We rent out machines that receive guests at receptions, fairs and showrooms. Visitors pass a screen on a stand, but they stop for a figure that looks at them. We need a full-size walking humanoid robot with a soft female face. It greets people, gestures, hands over small goods and walks on level carpet and hard floors.

It works indoors among people who touch and nudge it. Two of our staff lift it out of the van, and it has to pass behind counters. Staff must be able to stop every drive from a button on the robot. We restyle the outside about once a year, so money sunk in tools for its shapes is lost.

Our builder has an assembly hall and a small machine shop. It can buy castings, welding, sheet metal, composites, plastic and rubber moulding, printed parts, turning and milling, circuit boards and catalogue drives.

| Need | Target or limit |
|---|---|
| Volume | 50 a year |
| Standing height | 1.5 to 1.9 m |
| Width, arms hanging | 550 mm at most |
| Mass with battery | 80 kg at most |
| Load in each hand, arm stretched out | 5 kg |
| Reach, shoulder to grip | 500 mm at least |
| Catching step after a nudge | 0.4 m in 0.25 s |
| Separately driven face movements, with gaze, blink and mouth | 20 at least |
| Supply | 48 V battery, below 60 V when full |
| Running time | 2 h at 350 W average |
| Charging | our 54 V, 4 A chargers, three-pin 16 mm round plug |
| Emergency stop | cuts power to every drive |
| Cost of parts and making | 90,000 euros each |
| Tooling for the whole robot | 30,000 euros |

---

**1. What the legs must hold**

I plan for 69 kg. On one leg with the knee bent 30°, the 64 kg above the knee acts 97 mm behind it: 64 × 9.81 × 0.097 = 61 N m. At 60° the arm is 187 mm and the torque 117 N m. The catching step needs a mean hip speed of 0.4 / 0.25 / 0.806 = 2.0 rad/s, so a peak of about 228°/s.

A catalogue strain wave actuator of arm size gives 42 N m rated and 200°/s, which is too weak and too slow. Hips and knees therefore get low-ratio planetary drives, built from turned aluminium parts round bought gears, motors and bearings:

- Hip pitch and knee: 136 × 55 mm, 36:1, 70 N m rated, 175 peak, 500°/s.
- Hip yaw and roll: 104 × 70 mm, 50:1, 60 N m rated, 155 peak, 348°/s.

Eight a robot makes 400 a year, enough to build ourselves. The twelve arm and ankle drives and three smaller ones are bought complete.

Hip roll is the tight one. On one leg, about 58 kg hangs some 124 mm inside the roll axis, or 71 N m. That exceeds the rating but not the peak. Walking loads each side about half the time, so the heating equals 71 / √2 = 50 N m.

**2. Keeping the knee's weight at the hip**

A drive at the knee is simpler, but its motor alone (0.59 kg, 360 mm out) adds 0.076 kg m² to the swinging leg. I put the knee drive on the hip pitch axis. A 38 mm crank and a 360 mm rod work an equal lever on the shin.

This parallelogram must turn 125° without reaching dead centre. The lever leads by 28°, so it stays at least 27° from the rod's line at both ends. Peak torque there pulls 175 / (0.038 × sin 27°) = 10.1 kN. The rod's eye has (23 − 14) × 10 = 90 mm², so 112 MPa; even trebled at the hole's edge, 336 MPa stays under 7075's yield of about 500. Body weight loads the rod in tension, so its slim 12 × 10 mm shank isn't asked to carry weight as a strut. Bending the knee does push it, and it buckles at π² × 71,000 × 1,440 / 360² = 7.8 kN, so the drive's torque that way must be capped.

**3. Two calf drives share the ankle**

A drive on each ankle axis would put its weight at the foot. Two drives in the calf instead push the heel through 32 mm cranks and rods, together for pitch and against each other for roll. In pitch, with the foot level, they give 2 × 42 × 30/32 = 79 N m rated and 154 peak. All the weight at the toe edge, 132 mm ahead, needs 69 × 9.81 × 0.132 = 89 N m, within the peak.

**4. A torso without a waist joint**

A waist drive would add mass, and nothing asked for needs it: the hips yaw ±40° and the neck ±60°. The frame is two identical 6 mm laser-cut plates, 108 mm apart, on a 20 mm milled pelvis plate. The gap takes the 100 mm deep battery. A welded tube frame would need machining after welding to bring the drive seats true.

The shoulder pitch drives sit inside the chest. With the forearms raised, that leaves the width to the elbows: 2 × (179 + 48) = 454 mm. Straight arms must splay about 8° to clear the hip drives, which makes it 2 × (179 + 600 × sin 8° + 22) = 569 mm over the hands.

**5. Five kilograms at arm's length**

The grip lies 240 + 262 + 85 = 587 mm from the shoulder. The load makes 5 × 9.81 × 0.587 = 29 N m, and the arm itself about 12 more. The shoulder is rated at 42, so the margin is 1 N m; faster lifts use the 82 N m peak. An arm 20 mm longer would exceed the rating.

From the shoulder to the forearm's drive, the links are brackets sawn from 7075 angle and milled. Welded ones would distort, and castings need patterns.

Two 200 N screw actuators work the wrist. Tilted 35° about one axis, their worst lever is 14.8 mm, so 5.9 N m against 4.7 needed. A load across both axes falls mostly on one actuator, whose lever at full tilt is about 17 mm: 4.7 / 0.017 = 276 N, more than its 200.

**6. Fingers that curl with one actuator each**

A 70 N micro actuator pushes an 8 mm lever at each knuckle. The lever leads by 40°, about half the 78° travel, so its arm never falls below 6.1 mm: 0.43 N m. Crossed cords round a fixed drum turn the fingertip 0.6° per degree of knuckle. A second actuator per finger would not fit the palm. The price is a fingertip still curled 43° when the knuckle is straight: the hand grips but doesn't open flat.

**7. A face moved from behind**

Servos directly behind the skin would collide with the eyes and jaw. All 26 stand in a rack at the back of the skull. Eight work eyes and lids, one opens the jaw and seventeen pull the silicone skin by cords. The skin's own stretch returns it.

The neck's two-axis servo holds 3 N m. A 2.5 kg head about 100 mm over the axis needs 1.0 N m at 25°.

**8. An outside that can be restyled**

Injection moulds for dozens of shells would exceed the tooling limit, and restyling scraps them. Shells are sintered PA12, mostly 2.5 mm thick, on posts to the frame. The torso is split in four, at its sides and at one level seam, which in front runs just over the belly trim's top edge. Only the face skin needs a mould.

**9. Power and cables**

A battery of 700 Wh would last 700 / 350 = 2.0 h only while its cells are new. To last as long when worn to 80%, it must start with 700 / 0.8 = 875 Wh. It therefore has 52 cells of size 21700, 5 Ah each, in 13 groups of four: 52 × 3.6 × 5 = 936 Wh, full at 54 V. Nested in rows at 22 mm, they take 136 × 187 mm of the 150 × 200 mm case, and 52 × 0.07 = 3.6 kg of its 5 kg. A contactor feeds fused outlets for limbs and neck. The stop button breaks its coil circuit and leaves the computers running. Four 5 mm cables serve each leg and two 4 mm cables each arm. The arm cables cross the joints down to the wrist through hollow shafts, so turning twists them little; in the legs some hang in free loops past hip and knee.

The face and neck servos could draw 26 × 0.4 + 2 = 12.4 A from an 8 A converter. The face board's software must therefore let at most twelve face servos push hard at once: 12 × 0.4 + 2 = 6.8 A, which leaves 1.2 A for the others.

**Making**

- Drive noses, hubs, housings, covers: turned, drilled, anodised.
- Frame and thigh plates: laser-cut, then drilled.
- Saddles, cranks, forks, crosses: milled, 7075 where stress is high.
- Shells, hands, skull: sintered nylon. Eye parts and teeth: printed resin.
- Soles and palm pads: laser-cut rubber.
- Bought: actuators, motors, gears, bearings, battery, computers, cameras.

**Assembly and service**

1. Fit the yaw drives to the pelvis plate, then the front frame plate, shoulder and neck drives, and the back plate.
2. Slide in the battery sideways; fit the power board, converter and computers.
3. Hang each hip's bracket, roll drive and saddle under its yaw drive. Build the leg aside, lay its hip drum in the saddle, close the strap with four screws and fit the leg's shells.
4. Fit the torso shells, then the arms.
5. Build the head aside and set it on its neck; fit skin and helmet last.

A leg comes off at its strap and an arm at its shoulder roll drive, once the shells in the way are off and the cables are unplugged at the power board and drawn out.

**Check against the brief**

The model that follows doesn't yet have the changes called for under width, lifting, touch, 5 kg load and emergency stop. All of them hold up its release.

- Height: met, 1,690 mm, within 1.5 to 1.9 m. Width: missed, about 570 mm with the arms straight down; with the forearms raised it is 454 mm, and that is how it passes behind a counter. Each leg must move in by about 15 mm, plus whatever a brake adds to the knee drive's length, so that the arms can hang closer: 569 − 2 × 15 = 539 mm. Half a degree more splay would take 10 mm of that back, so the width has to be measured. The move narrows the room between the hip pitch drives, and their own brakes narrow it again; whether cables and passing thighs still fit has to be checked. Mass: to be checked. The estimate is 69 kg, which leaves 80 − 69 = 11 kg for the brakes and for whatever the estimate missed.
- Lifting by two: open. Each carries 69 / 2 = 35 kg, over the 25 kg that lifting guides commonly allow, and the model has no handholds. It needs them, and the buyer must be asked about a ramp or hoist.
- Touch: not shown. At its peak a stretched arm pushes with 82 / 0.587 = 140 N, and joints can pinch. Force limits and guards have to be worked out.
- Reach: met, 587 mm against 500.
- 5 kg load: to be tested. The shoulder holds it with only 1 N m to spare, so the arm must be weighed. The wrist fails when fully tilted about both axes: it needs stronger actuators, or a tilt limit under load. Four fingers give 4 × 0.43 = 1.7 N m, so the load must bear within 35 mm of the knuckles.
- Catching step: to be tested. The hip has the speed, and swinging a leg of about 1.8 kg m² takes some 57 N m; balance is unproven, and its control must be designed first.
- Walking: to be tested, once there is a gait, for the soles' grip on carpet and hard floors.
- Face: to be tested. There are 26 driven movements, but the eight wires to eyes and lids must also push. At 0.6 mm thick and about 90 mm long they buckle at π² × 200,000 × 0.0064 / 90² = 1.6 N. If eyes or lids prove to need more, the wires must run in guide tubes.
- Supply: met, 48 V, 54 V full, below 60 V.
- Running time: to be tested. Cells worn to 80% hold 936 × 0.8 = 749 Wh. Charging stops at 54 V, short of the cells' own 54.6 V, which costs about 5% and leaves 711 / 350 = 2.0 h.
- Charging: met. The three-pin 16 mm socket, good for 60 V and 7 A, takes the 54 V, 4 A chargers; a charge lasts about 20 / 4 = 5 h. Swapping the battery means taking off the torso shells, so it is no quick change.
- Emergency stop: missed. The button cuts power to every drive, but hips and knees have no brakes, so the robot sinks when stopped. Staff must support it. The hip pitch, hip roll and knee drives need brakes that close when the power goes; hip yaw bears no weight, and its drive has no room to grow under the battery shelf. The legs' power must go only after a short delay in which both feet come down, ended by a timer that no computer can hold up. Brake torque and delay have to be worked out; the drives grow longer and heavier.
- Cost and tooling: not costed. Printed shells, bought arm drives, repeated plates and a single mould serve them, but both must be priced against 90,000 and 30,000 euros before release.
- Volume: 50 a year suits these processes.

design.py (build123d, millimetres) builds the pieces and their assembly, and ends with product, the parts list, where each made piece names the folder of its shop programs. Part 1 of 5:

FILE: design.py
"""Xia Lan S02, a full-size humanoid robot with a silicone face. It faces -y; its left side is +x."""

import math
from bisect import bisect
from collections import namedtuple
from contextlib import contextmanager
from dataclasses import dataclass
from functools import cache, partial
from itertools import accumulate

from build123d import *


# ---------------------------------------------------------------- fits and threads
LEAD_IN = 0.3
FIT = 0.05  # play on a pilot
BOND = 0.05  # play in a bonded seat
PRESS = 0.02  # interference of a bearing ring, which is clamped as well
DRIVEN = 0.04  # interference of a bush or a pin in a reamed hole
RETAINED = 0.03  # play in a seat with retaining compound
CLAMP_GAP = 0.15  # how far a clamped bearing ring stands out of its seat
PIN_BONDED, PIN_RUNS = 0.15, 0.35  # play of a pin in a printed hole
BOARD = 1.6
Thread = namedtuple("Thread", "pitch clearance counterbore head")
THREAD = {2: Thread(0.4, 2.4, 4.4, 3.8), 2.5: Thread(0.45, 2.9, 5, 4.5), 3: Thread(0.5, 3.4, 6, 5.5), 4: Thread(0.7, 4.5, 7.5, 7),
          5: Thread(0.8, 5.5, 9, 8.5), 6: Thread(1, 6.6, 11, 10), 8: Thread(1.25, 9, 14, 13)}

# ---------------------------------------------------------------- joint drives
PILOT, SPIGOT, SEAL, BOSS_WALL = 2, 2, 2, 2
SOCKET_D, SOCKET_L = 7, 5
SEAL_SQUEEZE, LINER_WALL, PIN_LENGTHS = 0.2, 0.3, (10, 16, 20, 24, 32)
DOG_W, DOG_H = 3, 2  # the slot that turns the sun wheel
Motor = namedtuple("Motor", "d stack coil gap_d bore rim torque peak rpm grams")


@dataclass(frozen=True, kw_only=True)
class Mounting:
    """What the links see of a joint drive."""

    name: str
    d: float
    length: float
    proud: float  # the hub's face over the nose
    flange: float
    pilot: float
    way: float  # the bore for the cable
    count: int  # screws on each circle
    out_m: float
    out_pcd: float
    case_m: float
    case_pcd: float
    cover_m: float
    cover_pcd: float
    socket_y: float
    pin: float  # two spring pins key the link to the output
    rated: float  # N m
    peak: float
    ratio: int
    dish: float = 0  # how far the cover's middle stands out past its rim
    brake: bool = False

    rim_z = property(lambda s: s.dish - s.length)


@dataclass(frozen=True, kw_only=True)
class Actuator(Mounting):
    """A bought hollow-shaft joint actuator, for the arms, the ankles and the neck."""

    speed: float
    watts: int
    grams: int
    seams: tuple  # of its nose and its cover, behind the output face

    hub_z = property(lambda s: -3.5 * s.out_m)
    pin_z = -6


@dataclass(frozen=True, kw_only=True)
class Drive(Mounting):
    """A planetary drive for hip or knee, built from its parts."""

    race: tuple  # crossed roller bearing: bore, outside, width
    motor: Motor
    gear_d: float
    gear_bore: float

    bearing = (17, 26, 7)  # double-row rotor bearing
    lip, gear, sun, cover, board_pcd, tube = 2.5, 12, 24, 2.5, 72, 12
    race_top = property(lambda s: -s.proud - s.lip)
    race_z = property(lambda s: s.race_top - s.race[2])
    hub_z = property(lambda s: s.race_top - 2.5)
    gear_z = property(lambda s: s.race_z - s.gear)
    input_top = property(lambda s: s.race_z - 2.6)
    wall_z = property(lambda s: s.gear_z - 3)
    bearing_z = property(lambda s: s.wall_z + 1.2)
    input_z = property(lambda s: s.bearing_z + s.bearing[2])
    stack_top = property(lambda s: s.wall_z - 1 - s.motor.coil)
    cover_z = property(lambda s: s.cover - s.length)
    seat_z = property(lambda s: s.cover_z + s.dish)
    pin_z = property(lambda s: s.hub_z - s.pin - 1)
    board_z = property(lambda s: s.cover_z + 1)
    tube_z = property(lambda s: s.board_z + BOARD + 1)
    speed = property(lambda s: s.motor.rpm * 6 / s.ratio)


THIGH_DRIVE = Drive(name="Thigh", d=136, length=55, proud=2, flange=85, pilot=20, way=10.5, count=6, out_m=6, out_pcd=56, case_m=5, case_pcd=123, cover_m=4, cover_pcd=125.5, socket_y=22, pin=5,
                    rated=70, peak=175, ratio=36, dish=4.5, race=(80, 96, 8), motor=Motor(115, 11, 4, 87, 72, 2.8, 2.2, 6.4, 3000, 590), gear_d=130, gear_bore=92)
HIP_DRIVE = Drive(name="Hip", d=104, length=70, proud=9, flange=55, pilot=20, way=10.5, count=6, out_m=5, out_pcd=38, case_m=4, case_pcd=93, cover_m=4, cover_pcd=94.5, socket_y=22, pin=5,
                  rated=60, peak=155, ratio=50, dish=5.5, race=(50, 80, 13), motor=Motor(85, 13, 4, 63, 51, 2.2, 1.4, 4.5, 2900, 370), gear_d=100, gear_bore=74)
ARM_DRIVE = Actuator(name="Arm", d=74, length=74, proud=2, flange=45, pilot=16, way=8.5, count=6, out_m=4, out_pcd=30, case_m=3, case_pcd=65, cover_m=3, cover_pcd=67, socket_y=16, pin=4,
                     rated=42, peak=82, ratio=120, brake=True, speed=200, watts=210, grams=1100, seams=(26.5, 70.5))
WRIST_DRIVE = Actuator(name="Wrist", d=56, length=58, proud=2, flange=30, pilot=10, way=5, count=4, out_m=3, out_pcd=18, case_m=2.5, case_pcd=47, cover_m=3, cover_pcd=48, socket_y=11, pin=2.5,
                       rated=7, peak=20, ratio=100, speed=300, watts=50, grams=500, seams=(26.5, 54.5))

# ---------------------------------------------------------------- materials
ALLOY, STRONG_ALLOY, STAINLESS, NYLON = "aluminium 6061-T6", "aluminium 7075-T6", "stainless steel 303", "PA12"
ANODISED, CLEAR_ANODISED = "#17191a anodised", "anodised aluminium"
RED, DARK_RED, BLACK, SOFT_BLACK = "#82182a paint", "#661424 paint", "#1b1e1f paint", "#272b2b paint"
GOLD, SILVER, GREY, FLESH, LASH = "#d2b56e paint", "#b9bdbd paint", "#6d7572 paint", "#d9a98c paint", "#2a1a16 paint"
STOCK_LENGTHS = (4, 5, 6, 8, 10, 12, 14, 16, 18, 20, 22, 25, 28, 30, 35, 40, 45, 50, 55, 60)
TRAVEL = 150

# ---------------------------------------------------------------- skeleton
HIP_X, YAW_Z, ROLL_Z, HIP_Z, LEG_X = 94, 940, 838, 806, 130
THIGH, SHIN, UPPER_ARM, FOREARM = 360, 390, 240, 262
SHOULDER_X, SHOULDER_Z = 179, 1348
NECK_Y, NECK_Z, NOD_Z, TILT_Z = 8, 1400, 1448, 1480
SPLAY, THIGH_LEAN, SHIN_LEAN, ARM_SPREAD = 1, 8, 5, 16.5  # the stance, degrees
LEG = Pos(HIP_X, 0, ROLL_Z) * Rot(0, -SPLAY, 0) * Pos(LEG_X - HIP_X, 0, HIP_Z - ROLL_Z)
THIGH_AT = LEG * Rot(-THIGH_LEAN, 0, 0)
SHIN_AT = THIGH_AT * Pos(0, 0, -THIGH) * Rot(THIGH_LEAN + SHIN_LEAN, 0, 0)
ANKLE = (SHIN_AT * Pos(0, 0, -SHIN)).position
ANKLE_Z = round(ANKLE.Z, 1)
ARM = Pos(SHOULDER_X, 0, SHOULDER_Z) * Rot(0, -ARM_SPREAD, 0)
WALL, GLUE, SEAM, POST_FLOOR = 2.5, 0.1, 0.3, 3  # shells: wall, bond line, half a seam, what a screw head bears on

# ---------------------------------------------------------------- torso frame and what it carries
PELVIS_Z, PELVIS_T, PELVIS_R, PELVIS_FLOOR = YAW_Z + 1, 20, 58, 8
CAGE_Y, CAGE_T = 54, 6
CAGE = [(0, 943), (38, 943), (38, 958, 8), (68, 988, 4), (68, 1017, 8), (95, 1037, 8), (95, 1205, 8), (118, 1250, 4), (118, 1345, 4), (60, 1388, 8), (30, 1406, 4), (0, 1406)]
SHELF_Z, DECK_T, SHOULDER_PLATE_X, SHOULDER_PLATE_T = 1027, 8, 110, 7
PELVIS_SCREWS = [(10, PELVIS_Z + 10), (28, PELVIS_Z + 10)]
SHELF_SCREWS = [(25, SHELF_Z + 4), (65, SHELF_Z + 4)]
SHOULDER_SCREWS = [(SHOULDER_PLATE_X + SHOULDER_PLATE_T / 2, z) for z in (1275, 1300, 1325)]
DECK_SCREWS = [(18, NECK_Z + 2)]
BAY_X, BAY_H, BAYS = 50, 90, (1105, 1215)  # two bays on each cage plate take the electronics
LOWER_POSTS, UPPER_POSTS = [(68, 1008), (95, 1075)], [(118, 1262), (118, 1337)]
BATTERY = (150, 100, 200)
BATTERY_AT, BATTERY_SCREWS = (0, CAGE_Y - BATTERY[1] / 2, SHELF_Z + DECK_T), [(62, 1051), (62, 1160)]  # it slides out sideways
CONTACTOR_Y, IMU_Y, SPEAKER_Z, STOP_Z, CHARGE_Z, POWER_Z, COMPUTER_H, STANDOFF = 9, 40, 1000, 1335, 1020, 985, 26, 5
STOP_BARREL, STOP_STEM, STOP_RISE, STOP_DEEP, STOP_TAB = 9.5, 13.12, 27, 28, 6  # the stop button's data sheet
POWER_BOARD = (2 * BAY_X + 10, BAY_H + 10)  # the mouths of its sockets follow
LEG_OUTLETS, ARM_OUTLETS = [(55, -3), (55, -17), (38, -50), (24, -50)], [(27, 50), (39, 50)]
POWER_INLET, COIL_OUTLET, CONVERTER_OUTLET, STOP_OUTLET, NECK_OUTLET = (-55, 15), (0, -50), (0, 50), (-13, 50), (13, 50)
MICRO_FIT_PEG, MEGA_FIT_PEG = 4.7, 8.7  # from a socket's mouth
LEG_CABLE, CROTCH_CABLE_X, CABLE_HOLE, PANEL, CROTCH_SCREWS = (30, 977), 16, 20, 3, [(0, -44, PELVIS_Z)]
CLIP, CLIP_AT = (10, 1.2, 13), (37, 1016)  # the leg cables' P-clip: bore, band, from cable to screw

# ---------------------------------------------------------------- legs
YAW_WALL, ROLL_Y, HIP_GRIP, SADDLE_GRIP, HIP_CABLE_HOLE, HIP_CABLE_Z = 8, 86, 3.8, 12, 12, 912
SADDLE_W, SADDLE_R, EAR_Z, EAR_T, EAR_GRIP, TAIL_W = 27, 75, 83, 12, 11.8, 52
STRAP_SCREWS = [(x, z) for x in (-6.5, 6.5) for z in (-76.5, 76.5)]
THIGH_GAP, THIGH_T, THIGH_SPLIT = 13, 7, 8  # half the room between the plates; their thickness; the shells' seam
WEB_SCREWS = [(2, -88), (38, -88), (0, -150), (30, -150), (0, -212), (22, -212), (8, -272)]
THIGH_POSTS = {"front": [(-28, -122), (-17, -262)], "back": [(36, -128), (20, -240), (17, -312)]}
GUARD_Y, GUARD_Z, GUARD_W = 44, -104, 24
GUARD_SCREWS = [(GUARD_Y - 5, GUARD_Z), (GUARD_Y + 5, GUARD_Z)]
KNEE_RANGE, KNEE_CRANK, KNEE_LEAD, KNEE_PIN, KNEE_AXLE, ROD_T, ROD_SLOT, CRANK_T = 125, 38, 28, 12, 15, 10, 11, 12
KNEE_BUSH, CRANK_SUNK = 8, 6
AXLE_HALF = THIGH_GAP + KNEE_BUSH + 0.5
SHIN_W, CALF_Y, CALF_T, CALF_DRIVES = 24, 28, 6, (110, 188)
CALF_SCREWS = (53, 64, 234, 245)
SHIN_POSTS = {"front": [(-38, -52), (-22, -272)], "back": [(4, -60)]}
CALF_POST, SHIN_SPLIT, PRINT_LEAN = (0, CALF_Y, -262), -8, 40
ANKLE_CRANK, ANKLE_CRANK_T, ANKLE_HUB_T, ANKLE_BALL = 32, 14.5, 11, (6, 12, 17, 8)  # rod end: bore, ball, eye, half width
CROSS, CROSS_FLOAT, FORK_WALL, FORK_H = 17, 0.1, 8, 46
HEEL_Y, HEEL_Z, SOLE_T, FOOT_T = 30, -11, 6, 6
YOKE_SCREWS = [(9, -16), (9, 26)]
SHOE_SCREWS = [(30, -88), (35, -40), (30, 50)]
ROD_END_L, ROD_END_THREAD, LOCK_NUT, ANKLE_ROD_D, KNEE_AXLE_THREAD = 34, 12, 3, 9, 12

# Shell rows: z, x from and to, front y, back y, fullness in front and behind. All depths
THIGH_ROWS = [(-350, -36, 35, -38, 30, 3, 3), (-320, -46, 42, -53, 40, 3.2, 3), (-250, -52, 54, -61, 52, 3.4, 3), (-190, -54, 61, -68, 62, 3.4, 3), (-135, -57, 65, -76, 70, 3.4, 3),
              (-80, -58, 66, -83, 78, 3.5, 3.5), (0, -58, 68, -86, 84, 3.5, 3.5), (45, -58, 66, -76, 74, 3.5, 3.5), (73, -56, 59, -53, 52, 3.5, 3.5), (89, -46, 43, -22, 22, 3.5, 3.5)]
THIGH_SCOOP = [(33, 110), (33, 45, 80), (14, -12, 150), (-50, -97), (-100, -97), (-100, 110)]
SHIN_ROWS = [(-352, -31, 31, -30, 52, 3.5, 6), (-305, -35, 35, -44, 63, 3.6, 6), (-232, -41, 41, -64, 69, 4.2, 6), (-188, -45, 45, -67, 74, 4.2, 6.5), (-110, -45, 45, -68, 74, 4.2, 6.5),
             (-70, -43, 43, -66, 69, 3.6, 6), (-27, -33, 33, -58, 55, 3, 5), (0, -22, 22, -52, 40, 3, 4)]
KNEE_TAB = [(-54, -8), (-51, 8, 10), (-37, 42, 6), (-30, 48), (-28.5, 45.5), (-34.5, 40, 4), (-48, 7, 8), (-50, -8)]
SHOE_ROWS = [(6, -52, 52, -131, 77, 3.4, 2.6), (18, -52, 52, -130, 77, 3.4, 2.6), (29, -49, 49, -121, 76, 3.2, 2.6), (37, -45, 45, -96, 74, 3, 2.7), (45, -42, 42, -64, 72, 2.8, 2.9),
             (52, -41, 41, -45, 71, 2.6, 3.2)]

# ---------------------------------------------------------------- arms; z runs up the arm from the shoulder
ARM_WALL, SHOULDER_GAP, TWIST_TOP, FOREARM_TOP = 7, 1, 52, 52
ROLL_FACE, SHOULDER_SUNK = ARM_DRIVE.length / 2, 3.3
SHOULDER_FACE = -ARM_DRIVE.d / 2 - SHOULDER_GAP - ARM_WALL
SHOULDER_SPACER = SHOULDER_X + SHOULDER_FACE - SHOULDER_PLATE_X - ARM_DRIVE.proud
TWIST_Z, ELBOW_OUT = -TWIST_TOP - ARM_DRIVE.length, 34
ELBOW_IN = ELBOW_OUT - ARM_DRIVE.length
TURN_Z = -UPPER_ARM - FOREARM_TOP - WRIST_DRIVE.length
WRIST_Z = -UPPER_ARM - FOREARM
ARM_POST_X, ARM_POST_Y, CUFF_POSTS, SLEEVE_POSTS = 38, 7, (-150, -178), (-398, -416)
CUFF_SCREWS, ELBOW_CAP_SCREWS = [(-34, -11), (-34, 11)], [(-19, 0), (19, 0)]
SPINE_X, SPINE_T, SPINE_SCREWS, WRIST_ANGLE = -11, 10, (-373, -386), 6
WRIST_CROSS, WRIST_CHEEK, WRIST_BALL = (8, 10.8), 5, (2.5, 8.5, 12, 6)
PUSH_TOP, PUSH_X = (6, -372), 19
UPPER_ARM_ROWS = [(-125.5, -48, 43, -44, 44, 2.3, 2.3), (-90, -49, 41.5, -46, 44, 2.3, 2.3), (-55, -48, 43, -52, 45, 2.9, 2.4), (-22, -44, 46, -56, 47, 3.2, 2.8), (8, -44, 46, -56, 47, 3.4, 3),
                  (26, -37, 38, -54, 44, 3.6, 3), (36, -27, 27, -49, 38, 3.6, 3), (41, -16, 16, -42, 30, 3.6, 3), (43, -7, 7, -33, 20, 3.6, 3)]
CUFF_ROWS = [(-222, -50, 47, -45, 45, 3, 3), (-165, -49, 46, -45, 45, 2.9, 2.9), (-126.5, -48, 45.5, -44, 44, 2.8, 2.8)]
FOREARM_CUFF_ROWS = [(-349.5, -41, 39, -37, 37, 2.5, 2.5), (-325, -44, 41, -38, 38, 2.5, 2.5), (-296, -48, 45, -40, 40, 2.5, 2.5)]
SLEEVE_ROWS = [(-484, -35, 35, -34, 34, 3, 3), (-420, -38, 38, -36, 36, 2.8, 2.8), (-350.5, -40, 39, -37, 37, 2.5, 2.5)]

# ---------------------------------------------------------------- hands; the origin is the wrist's centre, +x the back of the hand
WRIST_HOLE = (6, 6)  # the cable's way through the wrist yoke: x, diameter
PALM_TOP, KNUCKLE, FINGER_Y, FINGER_W = -19, (7, -104), (-30, -10, 10, 30), 16
FINGER, FINGERTIP, THUMB_LINK, THUMB_TIP = 44, 46, 27, 17
FINGER_BEND, TIP_BEND, THUMB_BEND, THUMB_TIP_BEND, THUMB_RAKE, THUMB_SWING = 28, 60, 38, 28, 38, 80
LEVER, LEVER_LEAD, PUSHER_X, PUSHER = 8, 40, 7, (10, 20, 58)  # the actuator's section, and its two ends above the knuckle
THUMB_Y, THUMB_AXIS, THUMB_KNUCKLE, THUMB_ARM, THUMB_LEAD = -33, (-2, 0, -44), (-54, 0, -88), 13, (-12, 0, 54)
DRUM_R, TIP_DRUM_R, DRUM_TAIL = 3.1, 5.2, (-2.8, 0.6, 14)  # to the middle of the crossed cords; the fixed drum's tail, from and to, and its end
CONTROLLER_SCREWS = (-18, 18)
PALM_SCREWS, PALM_ROOM, PALM_PAD, HAND_CONTROLLER, FINGER_RANGE = [(-3, 0), (15, 0)], (7, -61), (6, 37.6, 53.6, 5), (5, 36, 52, 2.4), 78
THUMB_ROWS, THUMB_FOLDS = [(9, -9, 19, -11, 11, 3, 3), (24, -11, 26, -13, 13, 2.8, 2.8), (44, -12, 30, -14, 14, 2.8, 2.8), (60, -10, 28, -13, 13, 2.8, 2.8), (76, 0, 20, -9, 9, 2.8, 2.8)], (40, 50, 60)
PALM_ROWS = [(-97, -7, 21, -41, 41, 5, 5), (-70, -10, 22, -42, 42, 5, 5), (-44, -10, 22, -41, 41, 5, 5), (-28, -10, 21, -39, 33, 4.5, 4), (PALM_TOP, -9, 20, -30, 24, 4, 3)]

# ---------------------------------------------------------------- torso shells
TORSO_ROWS = [(930, -56, 56, -84, 84, 2.8, 3), (965, -72, 72, -86, 90, 2.8, 3), (1000, -102, 102, -88, 98, 2.8, 3), (1030, -119, 119, -90, 106, 2.8, 3), (1060, -122, 122, -92, 111, 2.8, 3),
              (1137, -116, 116, -94, 118, 2.8, 3), (1205, -124, 124, -97, 124, 3, 3), (1240, -130, 130, -100, 126, 3.1, 3), (1283, -132, 132, -104, 126, 3.2, 3), (1330, -132, 132, -104, 122, 3.2, 3),
              (1370, -130, 130, -96, 110, 3.2, 3), (1396, -125, 125, -81, 92, 3.2, 3), (1410, -116, 116, -67, 78, 3.2, 3), (1417, -102, 102, -52, 64, 3.2, 3)]
TORSO_SPLIT_Y, TORSO_SPLIT_Z, NECK_HOLE, HIP_RING, HIP_DOME = 6, 1224, 92, 32, 17
# The breastplate's corners: x, z, and height over the chest shell
CHEST = dict(a0=(0, 1353, 6), a1=(19, 1353, 6), a2=(35, 1363, 6), a3=(40, 1365, 9), a4=(60, 1371, 8), a5=(79, 1374, 6), b0=(0, 1324, 24), b1=(18, 1324, 24), b2=(35, 1323, 18),
             b3=(40, 1322, 26), b4=(66, 1321, 28), g1=(70, 1347, 16), g2=(84, 1345, 13), c4=(99, 1305, 10), d4=(99, 1290, 8), d3=(45, 1278, 11), e2=(32, 1301, 19), e1=(18, 1288, 15),
             e0=(0, 1288, 15), f1=(14, 1313, 26), f0=(0, 1313, 26), h1=(102, 1370, 4), h2=(111, 1325, 4), h3=(122, 1284, 4), i1=(92, 1374, 6), i2=(90, 1346, 11), i3=(105, 1306, 8),
             i4=(105, 1285, 7), k0=(0, 1269, 13), k1=(16, 1269, 13), k2=(32, 1253, 14), k3=(54, 1261, 7), k4=(95, 1275, 6), k5=(122, 1275, 4))
RED_FACETS = ("a0 a1 b1 b0, a1 a2 b2 b1, a2 a3 b3 b2, a3 a4 g1 b4 b3, a4 a5 g1, g1 g2 c4 b4, b3 b4 d3, b4 c4 d4 d3, b2 b3 d3 e2, b0 b1 f1 f0, b1 b2 e2 f1, f0 f1 e2 e1 e0, "
              "i1 h1 h2 i2, i2 h2 i3, i3 h2 h3 i4")
GOLD_FACETS = "g2 g1 a5 i1 i2, g2 i2 i3 c4, c4 i3 i4 d4, d4 i4 k4, i4 h3 k5 k4, d3 d4 k4 k3, e2 d3 k3 k2, e1 e2 k2 k1, e0 e1 k1 k0"
CHEVRON = dict(a=(0, 1267, 7), b=(15, 1267, 7), c=(31, 1251, 8), d=(52, 1258, 5), e=(50, 1226, 5), f=(25, 1239, 10), g=(14, 1254, 14), h=(0, 1254, 14))
CHEVRON_FACETS = "a b g h, b c f g, c d e f"
RIB_TRIM = [(53, 1258), (88, 1250, 30), (111, 1252, 12), (122, 1266), (120, 1243), (110, 1229, 12), (88, 1226, 40), (65, 1228), (52, 1237)]
BELLY_EDGE = [(107, 1223), (103, 1181, 90), (93, 1147, 90), (75, 1103, 90), (63, 1066, 90), (51, 1030, 40), (48, 992), (0, 992)]
BELLY_WINDOW = [(0, 1086), (9, 1086), (13, 1092), (35, 1094, 10), (41, 1148), (64, 1166, 25), (70, 1200, 40), (64, 1223)]
BELLY_STEP = [(88, 1223), (86, 1180), (79, 1147), (61, 1135), (52, 1082), (0, 1079)]
SLIT_Z, SLIT_X, NOSE_SLOT_Z = 1072, 58, 950
COLLAR_EYES = [(0, -84, 1395), (48, -80, 1398)]
PELVIS_NOSE = [(30, -93, 1020), (29, -112, 1002), (40, -130, 969), (40, -123, 929), (38, -100, 917), (51, -86, 993), (56, -72, 962), (56, -72, 925), (30, -72, 1015)]

# ---------------------------------------------------------------- neck and head
HEAD_SPLICE = (0, 60, 1524)  # where the USB leads join the neck's cable
NECK_SPACER, NECK_WALL, NECK_HALF, TILT_HALF, HORN_PCD = 10, 6, 31, 25, 14
SKULL_Z, SKULL_T, FACE_BACK, SKIN = 1513, 4, -20, 3
EYE, EYE_R, IRIS_D, PUPIL_D = (35, -65, 1550), 14, 14, 5
MOUTH_Z, TEETH_Y, LIP_X, JAW_AXIS = 1483, -63, 10, (43, -32, 1504)
JAW_HORN = (44.5, -18, 1504)  # a cord lifts it to open the mouth, and the skin shuts it
RACK_Y, RACK_PITCH, RACK_ROWS, RACK_Z = 45, (22, 14), (5, 5, 5, 5, 3, 3), 1540
SERVO = (8.6, 20, 17, 4.5)  # width, length, height, shaft from the end
PULLEY_R = 5.6  # to the middle of the cord
YOKE_BOLTS, RACK_SCREWS, EYE_SCREWS, HELMET_POSTS = [(11, -2), (11, 18)], [(24, 54)], (-52, -40), {"front": (56, 20, 1522), "back": (44, 60, 1522)}
# The face: z, half width, front y
FACE_ROWS = [(1444, 17, -70), (1447, 26, -80), (1453, 34, -87), (1463, 43, -90), (1477, 52, -90), (1493, 59, -91), (1516, 64, -91), (1547, 65, -90), (1572, 65, -91), (1598, 63, -90),
             (1618, 57, -84), (1634, 45, -73)]
JAW_LINE, SKIN_SCREWS = [(-54, 1430), (-44, 1456), (-18, 1494)], (1532, 1564, 1594)
NOSE_ROWS = [(1496, 0, 9), (1500, 1.5, 9), (1504, 8, 9.5), (1509, 15, 10), (1515, 17, 10), (1526, 12, 9.5), (1540, 5.5, 9), (1553, 1.5, 10), (1570, 0, 12)]  # z, height, half width
# Swellings and hollows: x, z, half width, half height, height
FACE_HOLLOWS = [(30, 1553, 19, 15, -4), (36, 1520, 22, 20, 4.5)]
FACE_FEATURES = [(12, 1507, 4.6, 5.5, 5.5), (7, 1502.5, 3, 1.8, -2.5), (27, 1570, 9, 3.2, 1), (42, 1571.5, 10, 2.6, 1), (36, 1559.5, 12, 1.6, -0.8), (36, 1541, 11, 2.6, 0.8),
                 (5, 1487.5, 6, 3.4, 3.4), (13, 1485.5, 8, 2.8, 2.4), (0, 1478, 15, 4.2, 6), (0, 1483, 24, 1.6, -2.4), (26, 1483, 4, 4, -1.8),
                 (0, 1469, 16, 4, -1.2), (0, 1457, 16, 9, 2.5), (0, 1494, 3, 4, -1), (0, 1488, 24, 14, 2.5)]
HELMET_ROWS = [(1494, -66, 66, -36, 62, 2.6, 2.4), (1510, -75, 75, -46, 78, 2.6, 2.4), (1535, -80, 80, -56, 92, 2.6, 2.4), (1570, -82, 82, -72, 101, 2.5, 2.4), (1600, -83, 83, -91, 102, 2.4, 2.3),
               (1625, -83, 83, -90, 97, 2.5, 2.3), (1645, -80, 80, -80, 87, 2.5, 2.2), (1662, -70, 70, -63, 72, 2.4, 2.2), (1674, -52, 52, -43, 54, 2.2, 2.1), (1680, -26, 26, -22, 30, 2, 2)]
FACE_WINDOW = [(0, 1620), (24, 1618, 60), (50, 1609, 40), (66, 1590, 30), (66, 1480), (0, 1480)]
HELMET_SEAM, EAR, MICS = [(48, 1700), (48, 1518), (4, 1480)], (82, 0, 1555, 74), (11, 1671)
HELMET_PLATES = [  # corners of the raised segments on the left side
    [(35, -96, 1622), (55, -86, 1614), (66, -72, 1640), (54, -72, 1656), (37, -84, 1650), (35, -70, 1622), (62, -50, 1615), (72, -34, 1660), (38, -40, 1677), (38, 25, 1681), (64, 25, 1671), (40, 20, 1640)],
    [(61, -76, 1607), (72, -62, 1590), (83, -48, 1610), (72, -60, 1636), (87, -20, 1618), (83, -24, 1648), (81, 30, 1650), (87, 30, 1618), (55, 0, 1600)],
    [(69, -58, 1584), (70, -54, 1572), (86, -40, 1584), (85, -42, 1602), (92, -12, 1606), (92, 18, 1606), (84, 32, 1590), (60, 0, 1580)],
    [(67, -44, 1516), (64, -38, 1495), (77, -28, 1502), (84, -26, 1520), (84, 14, 1520), (76, 14, 1500), (62, 10, 1496), (62, 0, 1520)]]
BROW_INSERT, TEMPLE_INSERT = ((48, -84, 1634), (0.5, -0.8, 0.33), 20), ((85, -26, 1625), (0.95, -0.15, 0.25), 18)  # centre, normal, size
CREST = [(14, -99, 1616), (26, -94, 1632), (15, -98, 1642), (31, -72, 1659), (17, -79, 1661), (27, -42, 1679), (18, -42, 1682), (26, 10, 1687), (17, 10, 1690), (24, 42, 1681), (14, 44, 1685),
         (24, 42, 1660), (14, -88, 1621), (28, -70, 1632)]
CREST_TIP, CREST_TIP_Y = [(7, 1625), (14, 1614), (8, 1605)], -94

# ---------------------------------------------------------------- features, used inside BuildPart

ADD, CUT, KEEP = Mode.ADD, Mode.SUBTRACT, Mode.INTERSECT
X, Y, Z, O = Vector(1, 0, 0), Vector(0, 1, 0), Vector(0, 0, 1), Vector(0, 0, 0)
SKETCH_PLANE = {"x": Plane.YZ, "y": Plane.XZ, "z": Plane.XY}


def toward(point, way):
    """A place at point whose z runs along way."""
    return Location(Plane(Vector(point), z_dir=Vector(way)))


def both(points):
    """The points and their mirror images across x = 0."""
    return [(s * p[0], *p[1:]) for p in points for s in ((1, -1) if p[0] else (1,))]


def whole(half):
    """An outline from its half on the +x side."""
    return [*half, *((-p[0], *p[1:]) for p in half[::-1] if p[0])]


def polar(radius, angle):
    return radius * math.cos(math.radians(angle)), radius * math.sin(math.radians(angle))


def circle_of(pcd, count, z=0.0):
    """A bolt circle about z that leaves the y axis free."""
    return [(*polar(pcd / 2, 90 + (k + 0.5) * 360 / count), z) for k in range(count)]


def moved(place, points):
    return [(place * Pos(*p)).position for p in points]


def polygon(points, radius=0.0):
    """A sketch through points (u, v) or (u, v, corner radius)."""
    with BuildSketch() as sketch:
        Polygon(*(p[:2] for p in points), align=None)
        for u, v, r in ((*p, radius)[:3] for p in points):
            if r:
                fillet(sketch.vertices().sort_by_distance((u, v, 0))[0], r)
    return sketch.sketch


def rectangle(u0, u1, v0, v1, radius=0.0):
    return polygon([(u0, v0), (u1, v0), (u1, v1), (u0, v1)], radius)


def belt(wheels):
    """A sketch whose edge runs anticlockwise round circles (u, v, r); r < 0 is a hollow, r = 0 a corner."""
    runs = []
    for (u0, v0, r0), (u1, v1, r1) in zip(wheels, [*wheels[1:], wheels[0]]):
        heading = math.atan2(v1 - v0, u1 - u0) + math.asin((r1 - r0) / -math.hypot(u1 - u0, v1 - v0))
        nu, nv = math.sin(heading), -math.cos(heading)
        runs.append(((u0 + r0 * nu, v0 + r0 * nv), (u1 + r1 * nu, v1 + r1 * nv), heading))
    with BuildSketch() as sketch:
        with BuildLine():
            for (a, b, heading), (c, _, _) in zip(runs, [*runs[1:], runs[0]]):
                Line(a, b)
                if math.dist(b, c) > 1e-6:
                    TangentArc(b, c, tangent=(math.cos(heading), math.sin(heading)))
        make_face()
    return sketch.sketch


def prism(axis, sketch, low, high, mode=ADD):
    """Extrudes a sketch from low to high along "x" (drawn in y, z), "y" (in x, z) or "z" (in x, y)."""
    way = {"x": X, "y": Y, "z": Z}[axis]
    extrude(Pos(way * low) * SKETCH_PLANE[axis].location * sketch, high - low, way, mode=mode)


def block(x0, x1, y0, y1, z0, z1, mode=ADD):
    with Locations((x0, y0, z0)):
        Box(x1 - x0, y1 - y0, z1 - z0, align=Align.MIN, mode=mode)


def peg(d, start, end, mode=ADD):
    run = Vector(end) - Vector(start)
    with Locations(toward(start, run)):
        Cylinder(d / 2, run.length, align=(Align.CENTER, Align.CENTER, Align.MIN), mode=mode)


def ball(radius, centre=O, mode=ADD):
    with Locations(Vector(centre)):
        Sphere(radius, mode=mode)


def spun(profile):
    """The solid of revolution of a profile of (diameter, z)."""
    return Solid.revolve(Face(Wire.make_polygon([(d / 2, 0, z) for d, z in profile])), 360, Axis.Z)


def chamfered(profile, size=LEAD_IN, only=None):
    """A profile of (diameter, z) with a lead-in at each square outside corner, or only at those listed."""
    points = [Vector(d / 2, z) for d, z in profile]
    sense = sum(a.cross(b).Z for a, b in zip(points, [*points[1:], points[0]]))
    out = []
    for a, b, c in zip([points[-1], *points], points, [*points[1:], points[0]]):
        square = abs((b - a).dot(c - b)) < 1e-6 and min((b - a).length, (c - b).length) > 2.2 * size
        if b.X and square and (b - a).cross(c - b).Z * sense > 0 and (only is None or (2 * b.X, b.Y) in only):
            out += [b + (a - b).normalized() * size, b + (c - b).normalized() * size]
        else:
            out.append(b)
    return [(2 * p.X, p.Y) for p in out]


def turned(profile, at=Location(), mode=ADD):
    add(at * spun(profile), mode=mode)


def sleeve(outer, inner, z0, z1):
    return [(inner, z0), (outer, z0), (outer, z1), (inner, z1)]


def sink(steps, points, way):
    """Holes that enter at points on a face that looks along way; steps: (diameter, depth), the widest first."""
    profile, top = [(0, 0)], 0
    for d, depth in steps:
        profile, top = [*profile, (d, -top), (d, -depth)], depth
    add([toward(p, way) * spun([*profile, (0, -top)]) for p in points], mode=CUT)


def bore(d, points, way, depth):
    sink([(d, depth)], points, way)


def clear(m, points, way, depth, sunk=0.0):
    """Clearance holes for screws, counterbored by sunk."""
    sink([(THREAD[m].counterbore, sunk)] * bool(sunk) + [(THREAD[m].clearance, depth)], points, way)


def tap(m, points, way, depth, through=False):
    """Tapped holes; a blind one is drilled two pitches deeper."""
    pitch = THREAD[m].pitch
    sink([(m, depth)] + [(m - pitch, depth + 2 * pitch)] * (not through), points, way)


def mirrored(piece):
    with BuildPart() as other:
        add(mirror(piece, Plane.YZ, mode=Mode.PRIVATE))
    return other.part


# ---------------------------------------------------------------- standard parts


@cache
def make_screw(name):
    """ISO4762 cap screws, ISO7380 button heads and pan-head tapping screws."""
    kind, size = name.split()
    d, length = map(float, size.lstrip("M").split("x"))
    foot, crown, height = (THREAD[d].head, THREAD[d].head, d) if kind == "ISO4762" else (1.9 * d, 1.3 * d, 0.55 * d) if kind == "ISO7380" else (1.9 * d, 1.9 * d, 0.8 * d)
    tip = [(0.8 * d, -length), (d, 0.8 * d - length)] if kind == "TAPPING" else [(d, -length)]
    with BuildPart() as screw:
        turned([(0, -length), *tip, (d, 0), (foot, 0), (crown, height), (0, height)])
        with BuildSketch(Plane.XY.offset(height)):
            RegularPolygon(d * (0.45 if kind == "ISO4762" else 0.35), 6)
        extrude(amount=-0.5 * height, mode=CUT)
    return screw.part


def make_ring(outer, inner, z0, z1, eased=None):
    """Bearing rings, seals, spacers and encoder rings; eased: (diameter, z) of the edge that meets its seat's corner."""
    with BuildPart() as ring:
        turned(chamfered(sleeve(outer, inner, z0, z1), only=[eased]))
    return ring.part


def make_spring_pin(d, length):
    with BuildPart() as pin:
        turned([(0.6 * d, 0), (0.8 * d, 0), (d, 0.2 * d), (d, length), (0.6 * d, length)])
        block(-0.06 * d, 0.06 * d, 0, d, 0, length, CUT)
    return pin.part


def make_grommet(hole, panel):
    return make_round_unit([(hole - 3, -panel - 1.5), (hole + 2, -panel - 1.5), (hole + 2, -panel), (hole, -panel), (hole, 0), (hole + 3, 0), (hole + 3, 1.5), (hole - 3, 1.5)])


def make_cable_bush(hole, length, flange):
    """Its flange lies on z = 0."""
    outer = hole - 2 * BOND
    return make_round_unit([(outer - 2 * LINER_WALL, -length), (outer, -length), (outer, 0), (hole + 2, 0), (hole + 2, flange), (outer - 2 * LINER_WALL, flange)])


def make_p_clip():
    """The cable runs along y."""
    d, band, reach = CLIP
    with BuildPart() as clip:
        peg(d + 2 * band, (0, -5, d / 2 + band), (0, 5, d / 2 + band))
        prism("z", polygon([(0, -5), (reach + 5, -5, 4), (reach + 5, 5, 4), (0, 5)]), 0, 2 * band)
        peg(d, (0, -5, d / 2 + band), (0, 5, d / 2 + band), CUT)
        clear(4, [(reach, 0, 2 * band)], Z, 2 * band)
    return clip.part


def make_race(bearing, outer, z, seated):
    """The outer or inner ring of a bearing (bore, outside, width) that stands on z; seated: its top (1) or its underside (0) lies on a shoulder."""
    d, big, width = bearing
    middle, end = (d + big) / 2, z + seated * width
    return make_ring(big, middle + 0.1, z, z + width, (big, end)) if outer else make_ring(middle - 0.1, d, z, z + width, (d, end))


OUTWARD, INWARD = Location(Plane(O, x_dir=Y, z_dir=X)), Location(Plane(O, x_dir=-Y, z_dir=-X))  # a drive's z along +x or -x, its y upward
FORWARD, BACKWARD = Location(Plane(O, x_dir=X, z_dir=-Y)), Location(Plane(O, x_dir=-X, z_dir=Y))
DOWNWARD = Location(Plane(O, x_dir=-X, z_dir=-Z))


def pin_spots(s, z):
    return [(*polar(s.out_pcd / 2, 90 + side * 360 / s.count), z) for side in (1, -1)]


def cover_spots(s, z):
    """A dished cover's screws stand between those of the nose."""
    return moved(Rot(0, 0, 180 / s.count * bool(s.dish)), circle_of(s.cover_pcd, s.count, z))


def on_hub(s, at, thickness, sunk=0.0, groove=0.0):
    """The holes by which a link sits on a drive's hub, and a groove that leads the cable away; at: the drive's place."""
    way = (at * Pos(Z)).position - at.position
    bore(s.pilot, moved(at, [(0, 0, thickness)]), way, thickness)
    clear(s.out_m, moved(at, circle_of(s.out_pcd, s.count, thickness)), way, thickness, sunk)
    bore(s.pin, moved(at, pin_spots(s, thickness)), way, thickness)
    if groove:
        extrude(at * belt([(0, 0, 3.2), (0, -groove, 3.2)]), thickness, way, mode=CUT)


def on_nose(s, at, thickness, opening=0.0, sunk=0.0):
    """The holes by which a plate carries a drive by its nose."""
    way, top = (at * Pos(Z)).position - at.position, thickness - s.proud
    bore(opening or s.flange + 3, moved(at, [(0, 0, top)]), way, thickness)
    clear(s.case_m, moved(at, circle_of(s.case_pcd, s.count, top)), way, thickness, sunk)


def on_cover(s, at, thickness, reach=0.0):
    """The holes by which a bracket carries a drive by its cover, with a window for cable and socket."""
    way, z = at.position - (at * Pos(Z)).position, -s.length - thickness
    clear(s.cover_m, moved(at, cover_spots(s, z)), way, thickness)
    extrude(at * Pos(0, 0, z) * belt([(0, -s.socket_y, 6.5), (0, reach or s.socket_y, 6.5)]), thickness, -way, mode=CUT)

# ---------------------------------------------------------------- sculpted shapes


def smooth(rows, z):
    """The row at z, on curves that pass through the given rows and never overshoot them."""
    k = min(max(bisect([r[0] for r in rows], z) - 1, 0), len(rows) - 2)
    rates = [[(v - u) / (b[0] - a[0]) for u, v in zip(a, b)] for a, b in zip(rows, rows[1:])]
    slopes = [rates[0], *([2 * p * q / (p + q) if p * q > 0 else 0 for p, q in zip(a, b)] for a, b in zip(rates, rates[1:])), rates[-1]]
    h = rows[k + 1][0] - rows[k][0]
    t = (z - rows[k][0]) / h
    return [(1 + 2 * t) * (1 - t) ** 2 * a + t * (1 - t) ** 2 * h * p + t * t * (3 - 2 * t) * b + t * t * (t - 1) * h * q for a, b, p, q in zip(rows[k], rows[k + 1], slopes[k], slopes[k + 1])]


def stations(rows, step):
    """Heights at even steps along the surface."""
    fine = [smooth(rows, rows[0][0] + (rows[-1][0] - rows[0][0]) * k / 400) for k in range(401)]
    run = [0, *accumulate(math.hypot(b[0] - a[0], max(abs(v - u) for u, v in zip(a[1:5], b[1:5]))) for a, b in zip(fine, fine[1:]))]
    count = min(max(round(run[-1] / step), 8), 36)
    return [smooth(list(zip(run, (r[0] for r in fine)))[::10], run[-1] * k / count)[1] for k in range(count + 1)]


def section(z, x0, x1, y0, y1, front, back):
    """An outline that is widest at y = 0: fullness 2 is an ellipse, 6 nearly square."""
    x, half, edges = (x0 + x1) / 2, (x1 - x0) / 2, []
    for depth, power in ((y0, front), (y1, back)):
        turns = [k * math.pi / 200 for k in range(201)]
        fine = [Vector(x + half * math.copysign(abs(math.cos(t)) ** (2 / power), math.cos(t)), depth * abs(math.sin(t)) ** (2 / power) * (0 < k < 200), z) for k, t in enumerate(turns)]
        run = [0, *accumulate((b - a).length for a, b in zip(fine, fine[1:]))]
        spots = [(bisect(run, s := run[-1] * k / 14) - 1, s) for k in range(1, 14)]
        points = [fine[0], *(fine[i] + (fine[i + 1] - fine[i]) * ((s - run[i]) / (run[i + 1] - run[i])) for i, s in spots), fine[-1]]
        ways = [Y * math.copysign(run[-1] / 14, way * depth) for way in (1, -1)]
        edges.append(Edge.make_spline(points, ways, parameters=list(range(15)), scale=False))
    return Wire(edges)


def inset(rows, wall):
    """Rows moved in by wall, square to the surface."""
    near = [(rows[max(k - 1, 0)], rows[min(k + 1, len(rows) - 1)]) for k in range(len(rows))]
    return [(r[0], *(r[i] + wall * min(math.hypot(1, (b[i] - a[i]) / (b[0] - a[0])), 4) * (1 if i % 2 else -1) for i in range(1, 5)), *r[5:]) for r, (a, b) in zip(rows, near)]


@cache
def lofted(rows):
    return Solid.make_loft([section(*smooth(rows, z)) for z in stations(rows, 14)])


def sculpt(rows, wall=0.0, roof=False):
    """A smooth solid through rows. With a wall it is the room inside, open at both ends or under a roof; a negative wall grows it."""
    if wall:
        kept = [*(r for r in rows if r[0] < rows[-1][0] - wall - 1), smooth(rows, rows[-1][0] - wall)] if roof else rows
        rows, past = inset(kept, wall), math.copysign(0.5, wall)
        rows = [(rows[0][0] - past, *rows[0][1:]), *rows[1:-1], (rows[-1][0] + past * (not roof), *rows[-1][1:])]
    return lofted(tuple(rows))


def surface_y(rows, x, z):
    """Where the front of a sculpted solid lies."""
    _, x0, x1, y0, _, power, _ = smooth(rows, z)
    return y0 * (1 - abs((2 * x - x0 - x1) / (x1 - x0)) ** power) ** (1 / power)


def layer(rows, height, *outlines, front=-200, back=-12):
    """What lies behind outlines in (x, z), up to height over a sculpted solid's front."""
    with BuildPart() as patch:
        for outline in outlines:
            prism("y", polygon(outline), front, back)
        add(sculpt(rows, -height), mode=KEEP)
    return patch.part


def gem(points):
    """The faceted solid that wraps the points."""
    return ConvexPolyhedron(points, mode=Mode.PRIVATE)


def flipped(points):
    return [(-p[0], *p[1:]) for p in points]


def faceted(corners, facets, rise=0.0, floor=None):
    """A panel of flat facets on the chest, the same left and right: rise higher than its corners, down to the plane y = floor or else to the corners."""
    spots = {(side * x, z): surface_y(TORSO_ROWS, x, z) - lift for x, z, lift in corners.values() for side in (1, -1)}
    fans = [[(side * corners[n][0], corners[n][1]) for n in facet.split()] for facet in facets.split(",") for side in (1, -1)]
    triangles = [(fan[0], a, b) for fan in fans for a, b in zip(fan[1:], fan[2:])]
    sides = [frozenset(pair) for a, b, c in triangles for pair in ((a, b), (b, c), (c, a))]
    top = {p: (p[0], y - rise, p[1]) for p, y in spots.items()}
    low = {p: (p[0], y if floor is None else floor, p[1]) for p, y in spots.items()}
    loops = [[level[p] for p in t] for t in triangles for level in (top, low)] + [[top[a], top[b], low[b], low[a]] for a, b in (s for s in sides if sides.count(s) == 1)]
    return Solid(Shell([Face(Wire.make_polygon(loop)) for loop in loops])).fix()


def hollow(room, posts, d=11):
    """Cuts the room out of a shell but for its screw posts, (foot, way)."""
    with BuildPart() as left:
        add(room)
        for foot, way in posts:
            peg(d, foot, Vector(foot) + way * 120, CUT)
    add(left.part, mode=CUT)


def post_holes(m, posts):
    for foot, way in posts:
        clear(m, [Vector(foot) + way * (POST_FLOOR + 70)], way, POST_FLOOR + 70, sunk=70)


def sideways(x, spots):
    """Posts to both sides of a frame that is 2 x wide; spots: (y, z)."""
    return [((side * x, y, z), X * side) for y, z in spots for side in (1, -1)]


def make_half(shell, front, split, *sizes):
    """The front or the back piece of a shell that is parted at y = split."""
    with BuildPart() as half:
        add(shell(*sizes))
        block(-300, 300, *((split - SEAM, 300) if front else (-300, split + SEAM)), -600, 1800, CUT)
    return half.part

# ---------------------------------------------------------------- joint drives
# The axis is z, the output face is z = 0 and the drive lies below it.


def nose_profile(s):
    lip = s.flange + 2 * SEAL
    return chamfered([(lip, -s.proud), (s.d, -s.proud), (s.d, s.gear_z - SPIGOT), (s.gear_d + FIT, s.gear_z - SPIGOT), (s.gear_d + FIT, s.race_z + CLAMP_GAP),
                      (s.race[1] - PRESS, s.race_z + CLAMP_GAP), (s.race[1] - PRESS, s.race_top), (lip, s.race_top)])


def make_drive_nose(s):
    with BuildPart() as nose:
        turned(nose_profile(s))
        clear(s.case_m, circle_of(s.case_pcd, s.count, -s.proud), Z, -s.proud - s.race_z, sunk=s.case_m + 0.2)
    return nose.part


def hub_profile(s):
    return chamfered([(s.way, PILOT), (s.pilot - FIT, PILOT), (s.pilot - FIT, 0), (s.flange, 0), (s.flange, s.race_top),
                      (s.race[0] + PRESS, s.race_top), (s.race[0] + PRESS, s.hub_z), (s.way, s.hub_z)])


def make_drive_hub(s):
    with BuildPart() as hub:
        turned(hub_profile(s))
        clear(s.out_m, circle_of(s.out_pcd, s.count), Z, -s.hub_z)
        bore(s.pin, pin_spots(s, 0), Z, -s.hub_z)
    return hub.part


def housing_profile(s):
    boss, seat, waist = s.bearing[1] + 2 * BOSS_WALL, s.motor.d + BOND, s.motor.d - 2 * s.motor.rim + 1.6
    return chamfered([(s.bearing[1] + RETAINED, s.bearing_z + s.bearing[2]), (boss, s.bearing_z + s.bearing[2]), (boss, s.gear_z),
                      (s.gear_d, s.gear_z), (s.gear_d, s.gear_z - SPIGOT - 0.2), (s.d, s.gear_z - SPIGOT - 0.2), (s.d, s.seat_z), (seat, s.seat_z), (seat, s.stack_top), (waist, s.stack_top),
                      (waist, s.wall_z), (s.bearing[1] - 2.4, s.wall_z), (s.bearing[1] - 2.4, s.bearing_z), (s.bearing[1] + RETAINED, s.bearing_z)])


def make_drive_housing(s):
    with BuildPart() as housing:
        turned(housing_profile(s))
        tap(s.case_m, circle_of(s.case_pcd, s.count, s.gear_z), Z, 2.6 * s.case_m)
        tap(s.cover_m, cover_spots(s, s.seat_z), -Z, thread_depth(s.cover_m))
    return housing.part


def shaft_profile(s):
    seat, top, end, hollow = s.motor.bore - BOND, s.stack_top + 2, s.stack_top - s.motor.stack - 2, s.tube + 1.5
    journal, shoulder = s.bearing[0] + PRESS / 2, s.bearing[0] + 2.6
    return chamfered([(hollow, s.input_top), (journal, s.input_top), (journal, s.bearing_z), (shoulder, s.bearing_z), (shoulder, top), (seat, top), (seat, end), (seat + 3, end), (seat + 3, end - 1),
                      (seat - 6, end - 1), (seat - 6, top - 4), (hollow, top - 4)])


def make_rotor_shaft(s):
    with BuildPart() as shaft:
        turned(shaft_profile(s))
        block(-DOG_W / 2, DOG_W / 2, -s.bearing[0], s.bearing[0], s.input_top - DOG_H, s.input_top, CUT)
    return shaft.part


def cover_profile(s):
    spigot, land, room = s.motor.d + BOND - FIT, s.board_pcd - 7, s.board_pcd + 8.5
    outside = [(room + 3.5, -s.length), (s.cover_pcd - 8.2, s.rim_z)]
    inside = [(spigot - 3, s.seat_z + 1), (spigot - 3, s.seat_z - 0.5), (room, s.board_z)]
    return chamfered([(s.way, -s.length), *outside, (s.d, s.rim_z), (s.d, s.seat_z), (spigot, s.seat_z), (spigot, s.seat_z + 1), *inside, (land, s.board_z), (land, s.cover_z), (s.way, s.cover_z)])


def board_screws(s, z):
    return both([(s.board_pcd / 2, 0, z)])


def make_drive_cover(s):
    with BuildPart() as cover:
        turned(cover_profile(s))
        clear(s.cover_m, cover_spots(s, s.rim_z), -Z, s.cover)
        tap(2, board_screws(s, s.board_z), Z, s.board_z + s.length, through=True)
        bore(SOCKET_D + 0.5, [(0, s.socket_y, s.board_z)], Z, s.board_z + s.length)
    return cover.part


def make_driver_board(s):
    with BuildPart() as board:
        turned(sleeve(s.board_pcd + 6, s.tube + 1, 0, BOARD))
        bore(2.2, board_screws(s, BOARD), Z, BOARD)
    return board.part


def make_drive_socket():
    with BuildPart() as socket:
        turned([(0, 0), (SOCKET_D, 0), (SOCKET_D, -SOCKET_L), (SOCKET_D - 1.6, -SOCKET_L), (SOCKET_D - 1.6, -2), (0, -2)])
        block(-0.6, 0.6, SOCKET_D / 2 - 1.3, SOCKET_D / 2 - 0.5, -SOCKET_L, -1)  # key
    return socket.part


def make_shaft_liner(s):
    """It keeps the cable off the tube that turns round it."""
    outer, inner, end = s.way - 0.2, s.way - 0.2 - 2 * LINER_WALL, PILOT + 0.3
    return make_round_unit([(inner, end), (outer, end), (outer, -s.length), (s.way + 3, -s.length), (s.way + 3, -s.length - 0.5), (inner, -s.length - 0.5)])

def make_gear_ring(s):
    with BuildPart() as ring:
        turned(chamfered(sleeve(s.gear_d, s.gear_bore, s.gear_z, s.race_z), only=[(s.gear_d, s.race_z)]))
        clear(s.case_m, circle_of(s.case_pcd, s.count, s.race_z), Z, s.gear)
    return ring.part


def planet_spots(s, z):
    return [(*polar((s.gear_bore + s.sun) / 4, 90 + k * 120), z) for k in range(3)]


def make_planet_carrier(s):
    """With its planets, and the cable tube that runs back to the board."""
    rim, floor, boss, planet = s.gear_bore - 0.4, s.race_z - 2, s.race[0] - 0.1, (s.gear_bore - s.sun) / 2 - 0.4
    with BuildPart() as carrier:
        turned([(s.way, s.hub_z), (boss, s.hub_z), (boss, s.race_z), (s.race[0] + 5, s.race_z), (s.race[0] + 5, s.race_z - 0.6), (rim, s.race_z - 0.6), (rim, floor),
                (s.tube, floor), (s.tube, s.tube_z), (s.way, s.tube_z)])
        for x, y, _ in planet_spots(s, 0):
            turned([(0, floor), (planet, floor), (planet, s.input_z), (planet - 14, s.input_z), (planet - 14, s.gear_z + 0.5), (0, s.gear_z + 0.5)], Pos(x, y))
        bore(s.out_m, circle_of(s.out_pcd, s.count, s.hub_z), Z, s.hub_z - floor)
        bore(s.pin, pin_spots(s, s.hub_z), Z, s.hub_z - s.pin_z)
    return carrier.part


def make_sun_wheel(s):
    seat, hub = s.bearing[0] + BOND, s.bearing[0] + 3
    with BuildPart() as sun:
        turned([(seat, s.input_top), (s.sun, s.input_top), (s.sun, s.input_z + 0.5), (hub, s.input_z + 0.5), (hub, s.input_z), (seat, s.input_z)])
        block((FIT - DOG_W) / 2, (DOG_W - FIT) / 2, -hub / 2, hub / 2, s.input_top - DOG_H + 0.2, s.input_top)
        bore(s.tube + 1.5, [(0, 0, s.input_top)], Z, DOG_H)
    return sun.part


def make_stator(s):
    m = s.motor
    coil, top, low = m.d - 2 * m.rim, s.stack_top, s.stack_top - m.stack
    with BuildPart() as stator:
        turned([(m.gap_d, top + m.coil), (coil, top + m.coil), (coil, top), (m.d - 0.6, top), (m.d, top - 0.3), (m.d, low), (coil, low), (coil, low - m.coil), (m.gap_d, low - m.coil)])
    return stator.part


def make_rotor(s):
    low = s.stack_top - s.motor.stack - 2
    return make_ring(s.motor.gap_d - 1.2, s.motor.bore, low, s.stack_top + 2, (s.motor.bore, low))


def make_motor_encoder(s):
    end = s.stack_top - s.motor.stack - 3
    return make_ring(s.motor.bore - BOND - 6.05, s.motor.bore - 10, end, end + 2)


def make_output_encoder(s):
    return make_ring(s.tube + 4, s.tube + BOND, s.tube_z, s.tube_z + 2)


def thread_depth(m):
    """Of the tapped holes in a drive's housing."""
    return 2.8 * m


def make_actuator_case(s):
    seams = [p for at in s.seams for p in ((s.d, 0.4 - at), (s.d - 0.8, -at), (s.d, -0.4 - at))]
    with BuildPart() as case:
        turned([(s.flange + 0.1, -s.proud), (s.d - 1, -s.proud), (s.d, -s.proud - 0.5), *seams, (s.d, 0.5 - s.length), (s.d - 1, -s.length), (s.way, -s.length), (s.way, s.hub_z - 0.05), (s.flange + 0.1, s.hub_z - 0.05)])
        bore(s.case_m, circle_of(s.case_pcd, s.count, -s.proud), Z, thread_depth(s.case_m))
        bore(s.cover_m, cover_spots(s, -s.length), -Z, thread_depth(s.cover_m))
        bore(SOCKET_D, [(0, s.socket_y, -s.length)], -Z, 3)
    return case.part


def make_actuator_output(s):
    with BuildPart() as output:
        turned([(s.way, PILOT), (s.pilot - 0.6, PILOT), (s.pilot - FIT, PILOT - 0.3), (s.pilot - FIT, 0), (s.flange, 0), (s.flange, s.hub_z), (s.way, s.hub_z)])
        bore(s.out_m, circle_of(s.out_pcd, s.count), Z, thread_depth(s.out_m))
        bore(s.pin, pin_spots(s, 0), Z, -s.pin_z)
    return output.part



def edge_taps(m, spots, depth):
    """Tapped holes in the two edges that meet the cage plates; spots: (x, z)."""
    for side in (1, -1):
        tap(m, [(x, side * CAGE_Y, z) for x, z in spots], Y * side, depth)


def make_pelvis_plate():
    s, top = HIP_DRIVE, PELVIS_Z + PELVIS_T
    half = [(44, -CAGE_Y, 0), (52, -CAGE_Y - 10, -10), (HIP_X, 0, PELVIS_R), (52, CAGE_Y + 10, -10), (44, CAGE_Y, 0)]
    with BuildPart() as plate:
        prism("z", belt([*half, *flipped(half[::-1])]), PELVIS_Z, top)
        for x in (HIP_X, -HIP_X):
            sink([(s.d + 0.2, PELVIS_T - PELVIS_FLOOR), (s.flange + 3, PELVIS_T)], [(x, 0, top)], Z)
            clear(s.case_m, moved(Pos(x, 0, PELVIS_Z), circle_of(s.case_pcd, s.count)), -Z, PELVIS_FLOOR, sunk=s.case_m + 0.2)
        prism("z", rectangle(-28, 28, -34, -10, 7), PELVIS_Z, top, CUT)  # the leg cables' way
        tap(4, CROTCH_SCREWS, -Z, 7)
        tap(4, both([(26, CONTACTOR_Y, top)]), Z, 9)
        tap(3, both([(18, IMU_Y, top)]), Z, 7)
        edge_taps(5, both(PELVIS_SCREWS), 12)
    return plate.part


def bay_screws(z, y):
    return [(x, y, z + dz) for x in (BAY_X, -BAY_X) for dz in (BAY_H / 2, -BAY_H / 2)]


def make_cage_plate():
    """The front plate; turned round, it is the back plate."""
    face = -CAGE_Y - CAGE_T
    with BuildPart() as plate:
        prism("y", polygon(whole(CAGE[1:-1])), face, -CAGE_Y)
        for z in BAYS:
            for x0, x1 in ((-40, 40), (60, 86), (-86, -60)):
                prism("y", rectangle(x0, x1, z - 38, z + 38, 8), face, -CAGE_Y, CUT)
            tap(3, bay_screws(z, face), -Y, CAGE_T, through=True)
        prism("y", polygon(whole([(96, 1276), (96, 1338), (46, 1374)]), 8), face, -CAGE_Y, CUT)
        bore(44, [(0, face, SPEAKER_Z)], -Y, CAGE_T)
        bore(CABLE_HOLE, both([(LEG_CABLE[0], face, LEG_CABLE[1])]), -Y, CAGE_T)
        tap(4, both([(CLIP_AT[0] + CLIP[2], face, CLIP_AT[1])]), -Y, CAGE_T, through=True)
        for m, spots in ((5, PELVIS_SCREWS + BATTERY_SCREWS), (4, SHELF_SCREWS + SHOULDER_SCREWS + DECK_SCREWS)):
            clear(m, both([(x, face, z) for x, z in spots]), -Y, CAGE_T)
        for foot, way in torso_posts(LOWER_POSTS + UPPER_POSTS, -1):
            tap(3, [foot], way, 8)
    return plate.part


def make_battery_shelf():
    top = SHELF_Z + DECK_T
    with BuildPart() as shelf:
        prism("z", rectangle(-80, 80, -CAGE_Y, CAGE_Y, 3), SHELF_Z, top)
        prism("z", rectangle(-48, 48, -36, 36, 8), SHELF_Z, top, CUT)
        edge_taps(4, both(SHELF_SCREWS), 10)
    return shelf.part


def make_shoulder_plate():
    s, half, low = ARM_DRIVE, SHOULDER_PLATE_T / 2, SHOULDER_SCREWS[0][1] - 8
    with BuildPart() as plate:
        prism("x", belt([(CAGE_Y - 3, low + 3, 3), (CAGE_Y - 3, SHOULDER_Z - 14, 3), (0, SHOULDER_Z, 39), (3 - CAGE_Y, SHOULDER_Z - 14, 3), (3 - CAGE_Y, low + 3, 3)]), -half, half)
        prism("x", rectangle(-34, 34, low + 9, SHOULDER_Z - 46, 7), -half, half, CUT)
        bore(s.flange + 3, [(half, 0, SHOULDER_Z)], X, 2 * half)
        clear(s.case_m, moved(Pos(half, 0, SHOULDER_Z) * OUTWARD, circle_of(s.case_pcd, s.count)), X, 2 * half)
        edge_taps(4, [(0, z) for _, z in SHOULDER_SCREWS], 10)
    return plate.part


def make_neck_deck():
    s, low = WRIST_DRIVE, NECK_Z - WRIST_DRIVE.proud
    with BuildPart() as deck:
        prism("z", rectangle(-30, 30, -CAGE_Y, CAGE_Y, 3), low, low + DECK_T)
        bore(s.flange + 2, [(0, NECK_Y, low + DECK_T)], Z, DECK_T)
        clear(s.case_m, moved(Pos(0, NECK_Y, low + DECK_T), circle_of(s.case_pcd, s.count)), Z, DECK_T)
        edge_taps(4, both(DECK_SCREWS), 10)
    return deck.part


def spacer_profile(s, length):
    """A hub's extension: a recess for the hub's pilot, and the same pilot again."""
    return chamfered([(s.pilot, 0), (s.flange, 0), (s.flange, length), (s.pilot - FIT, length), (s.pilot - FIT, length + PILOT), (s.way, length + PILOT), (s.way, PILOT + 0.5), (s.pilot, PILOT + 0.5)])


def make_hub_spacer(s, length):
    with BuildPart() as spacer:
        turned(spacer_profile(s, length))
        clear(s.out_m, circle_of(s.out_pcd, s.count, length), Z, length)
        bore(s.pin, pin_spots(s, length), Z, length)
    return spacer.part


# ---------------------------------------------------------------- torso electrics


def battery_threads():
    return both([(x, BATTERY[1] / 2, z - BATTERY_AT[2]) for x, z in BATTERY_SCREWS])


def make_battery():
    w, d, h = BATTERY
    with BuildPart() as pack:
        prism("z", rectangle(-w / 2, w / 2, -d / 2, d / 2, 8), 0, h)
        block(-16, 16, -30, -14, h, h + 10)  # power plug
        bore(5, battery_threads(), Y, 10)
    return pack.part
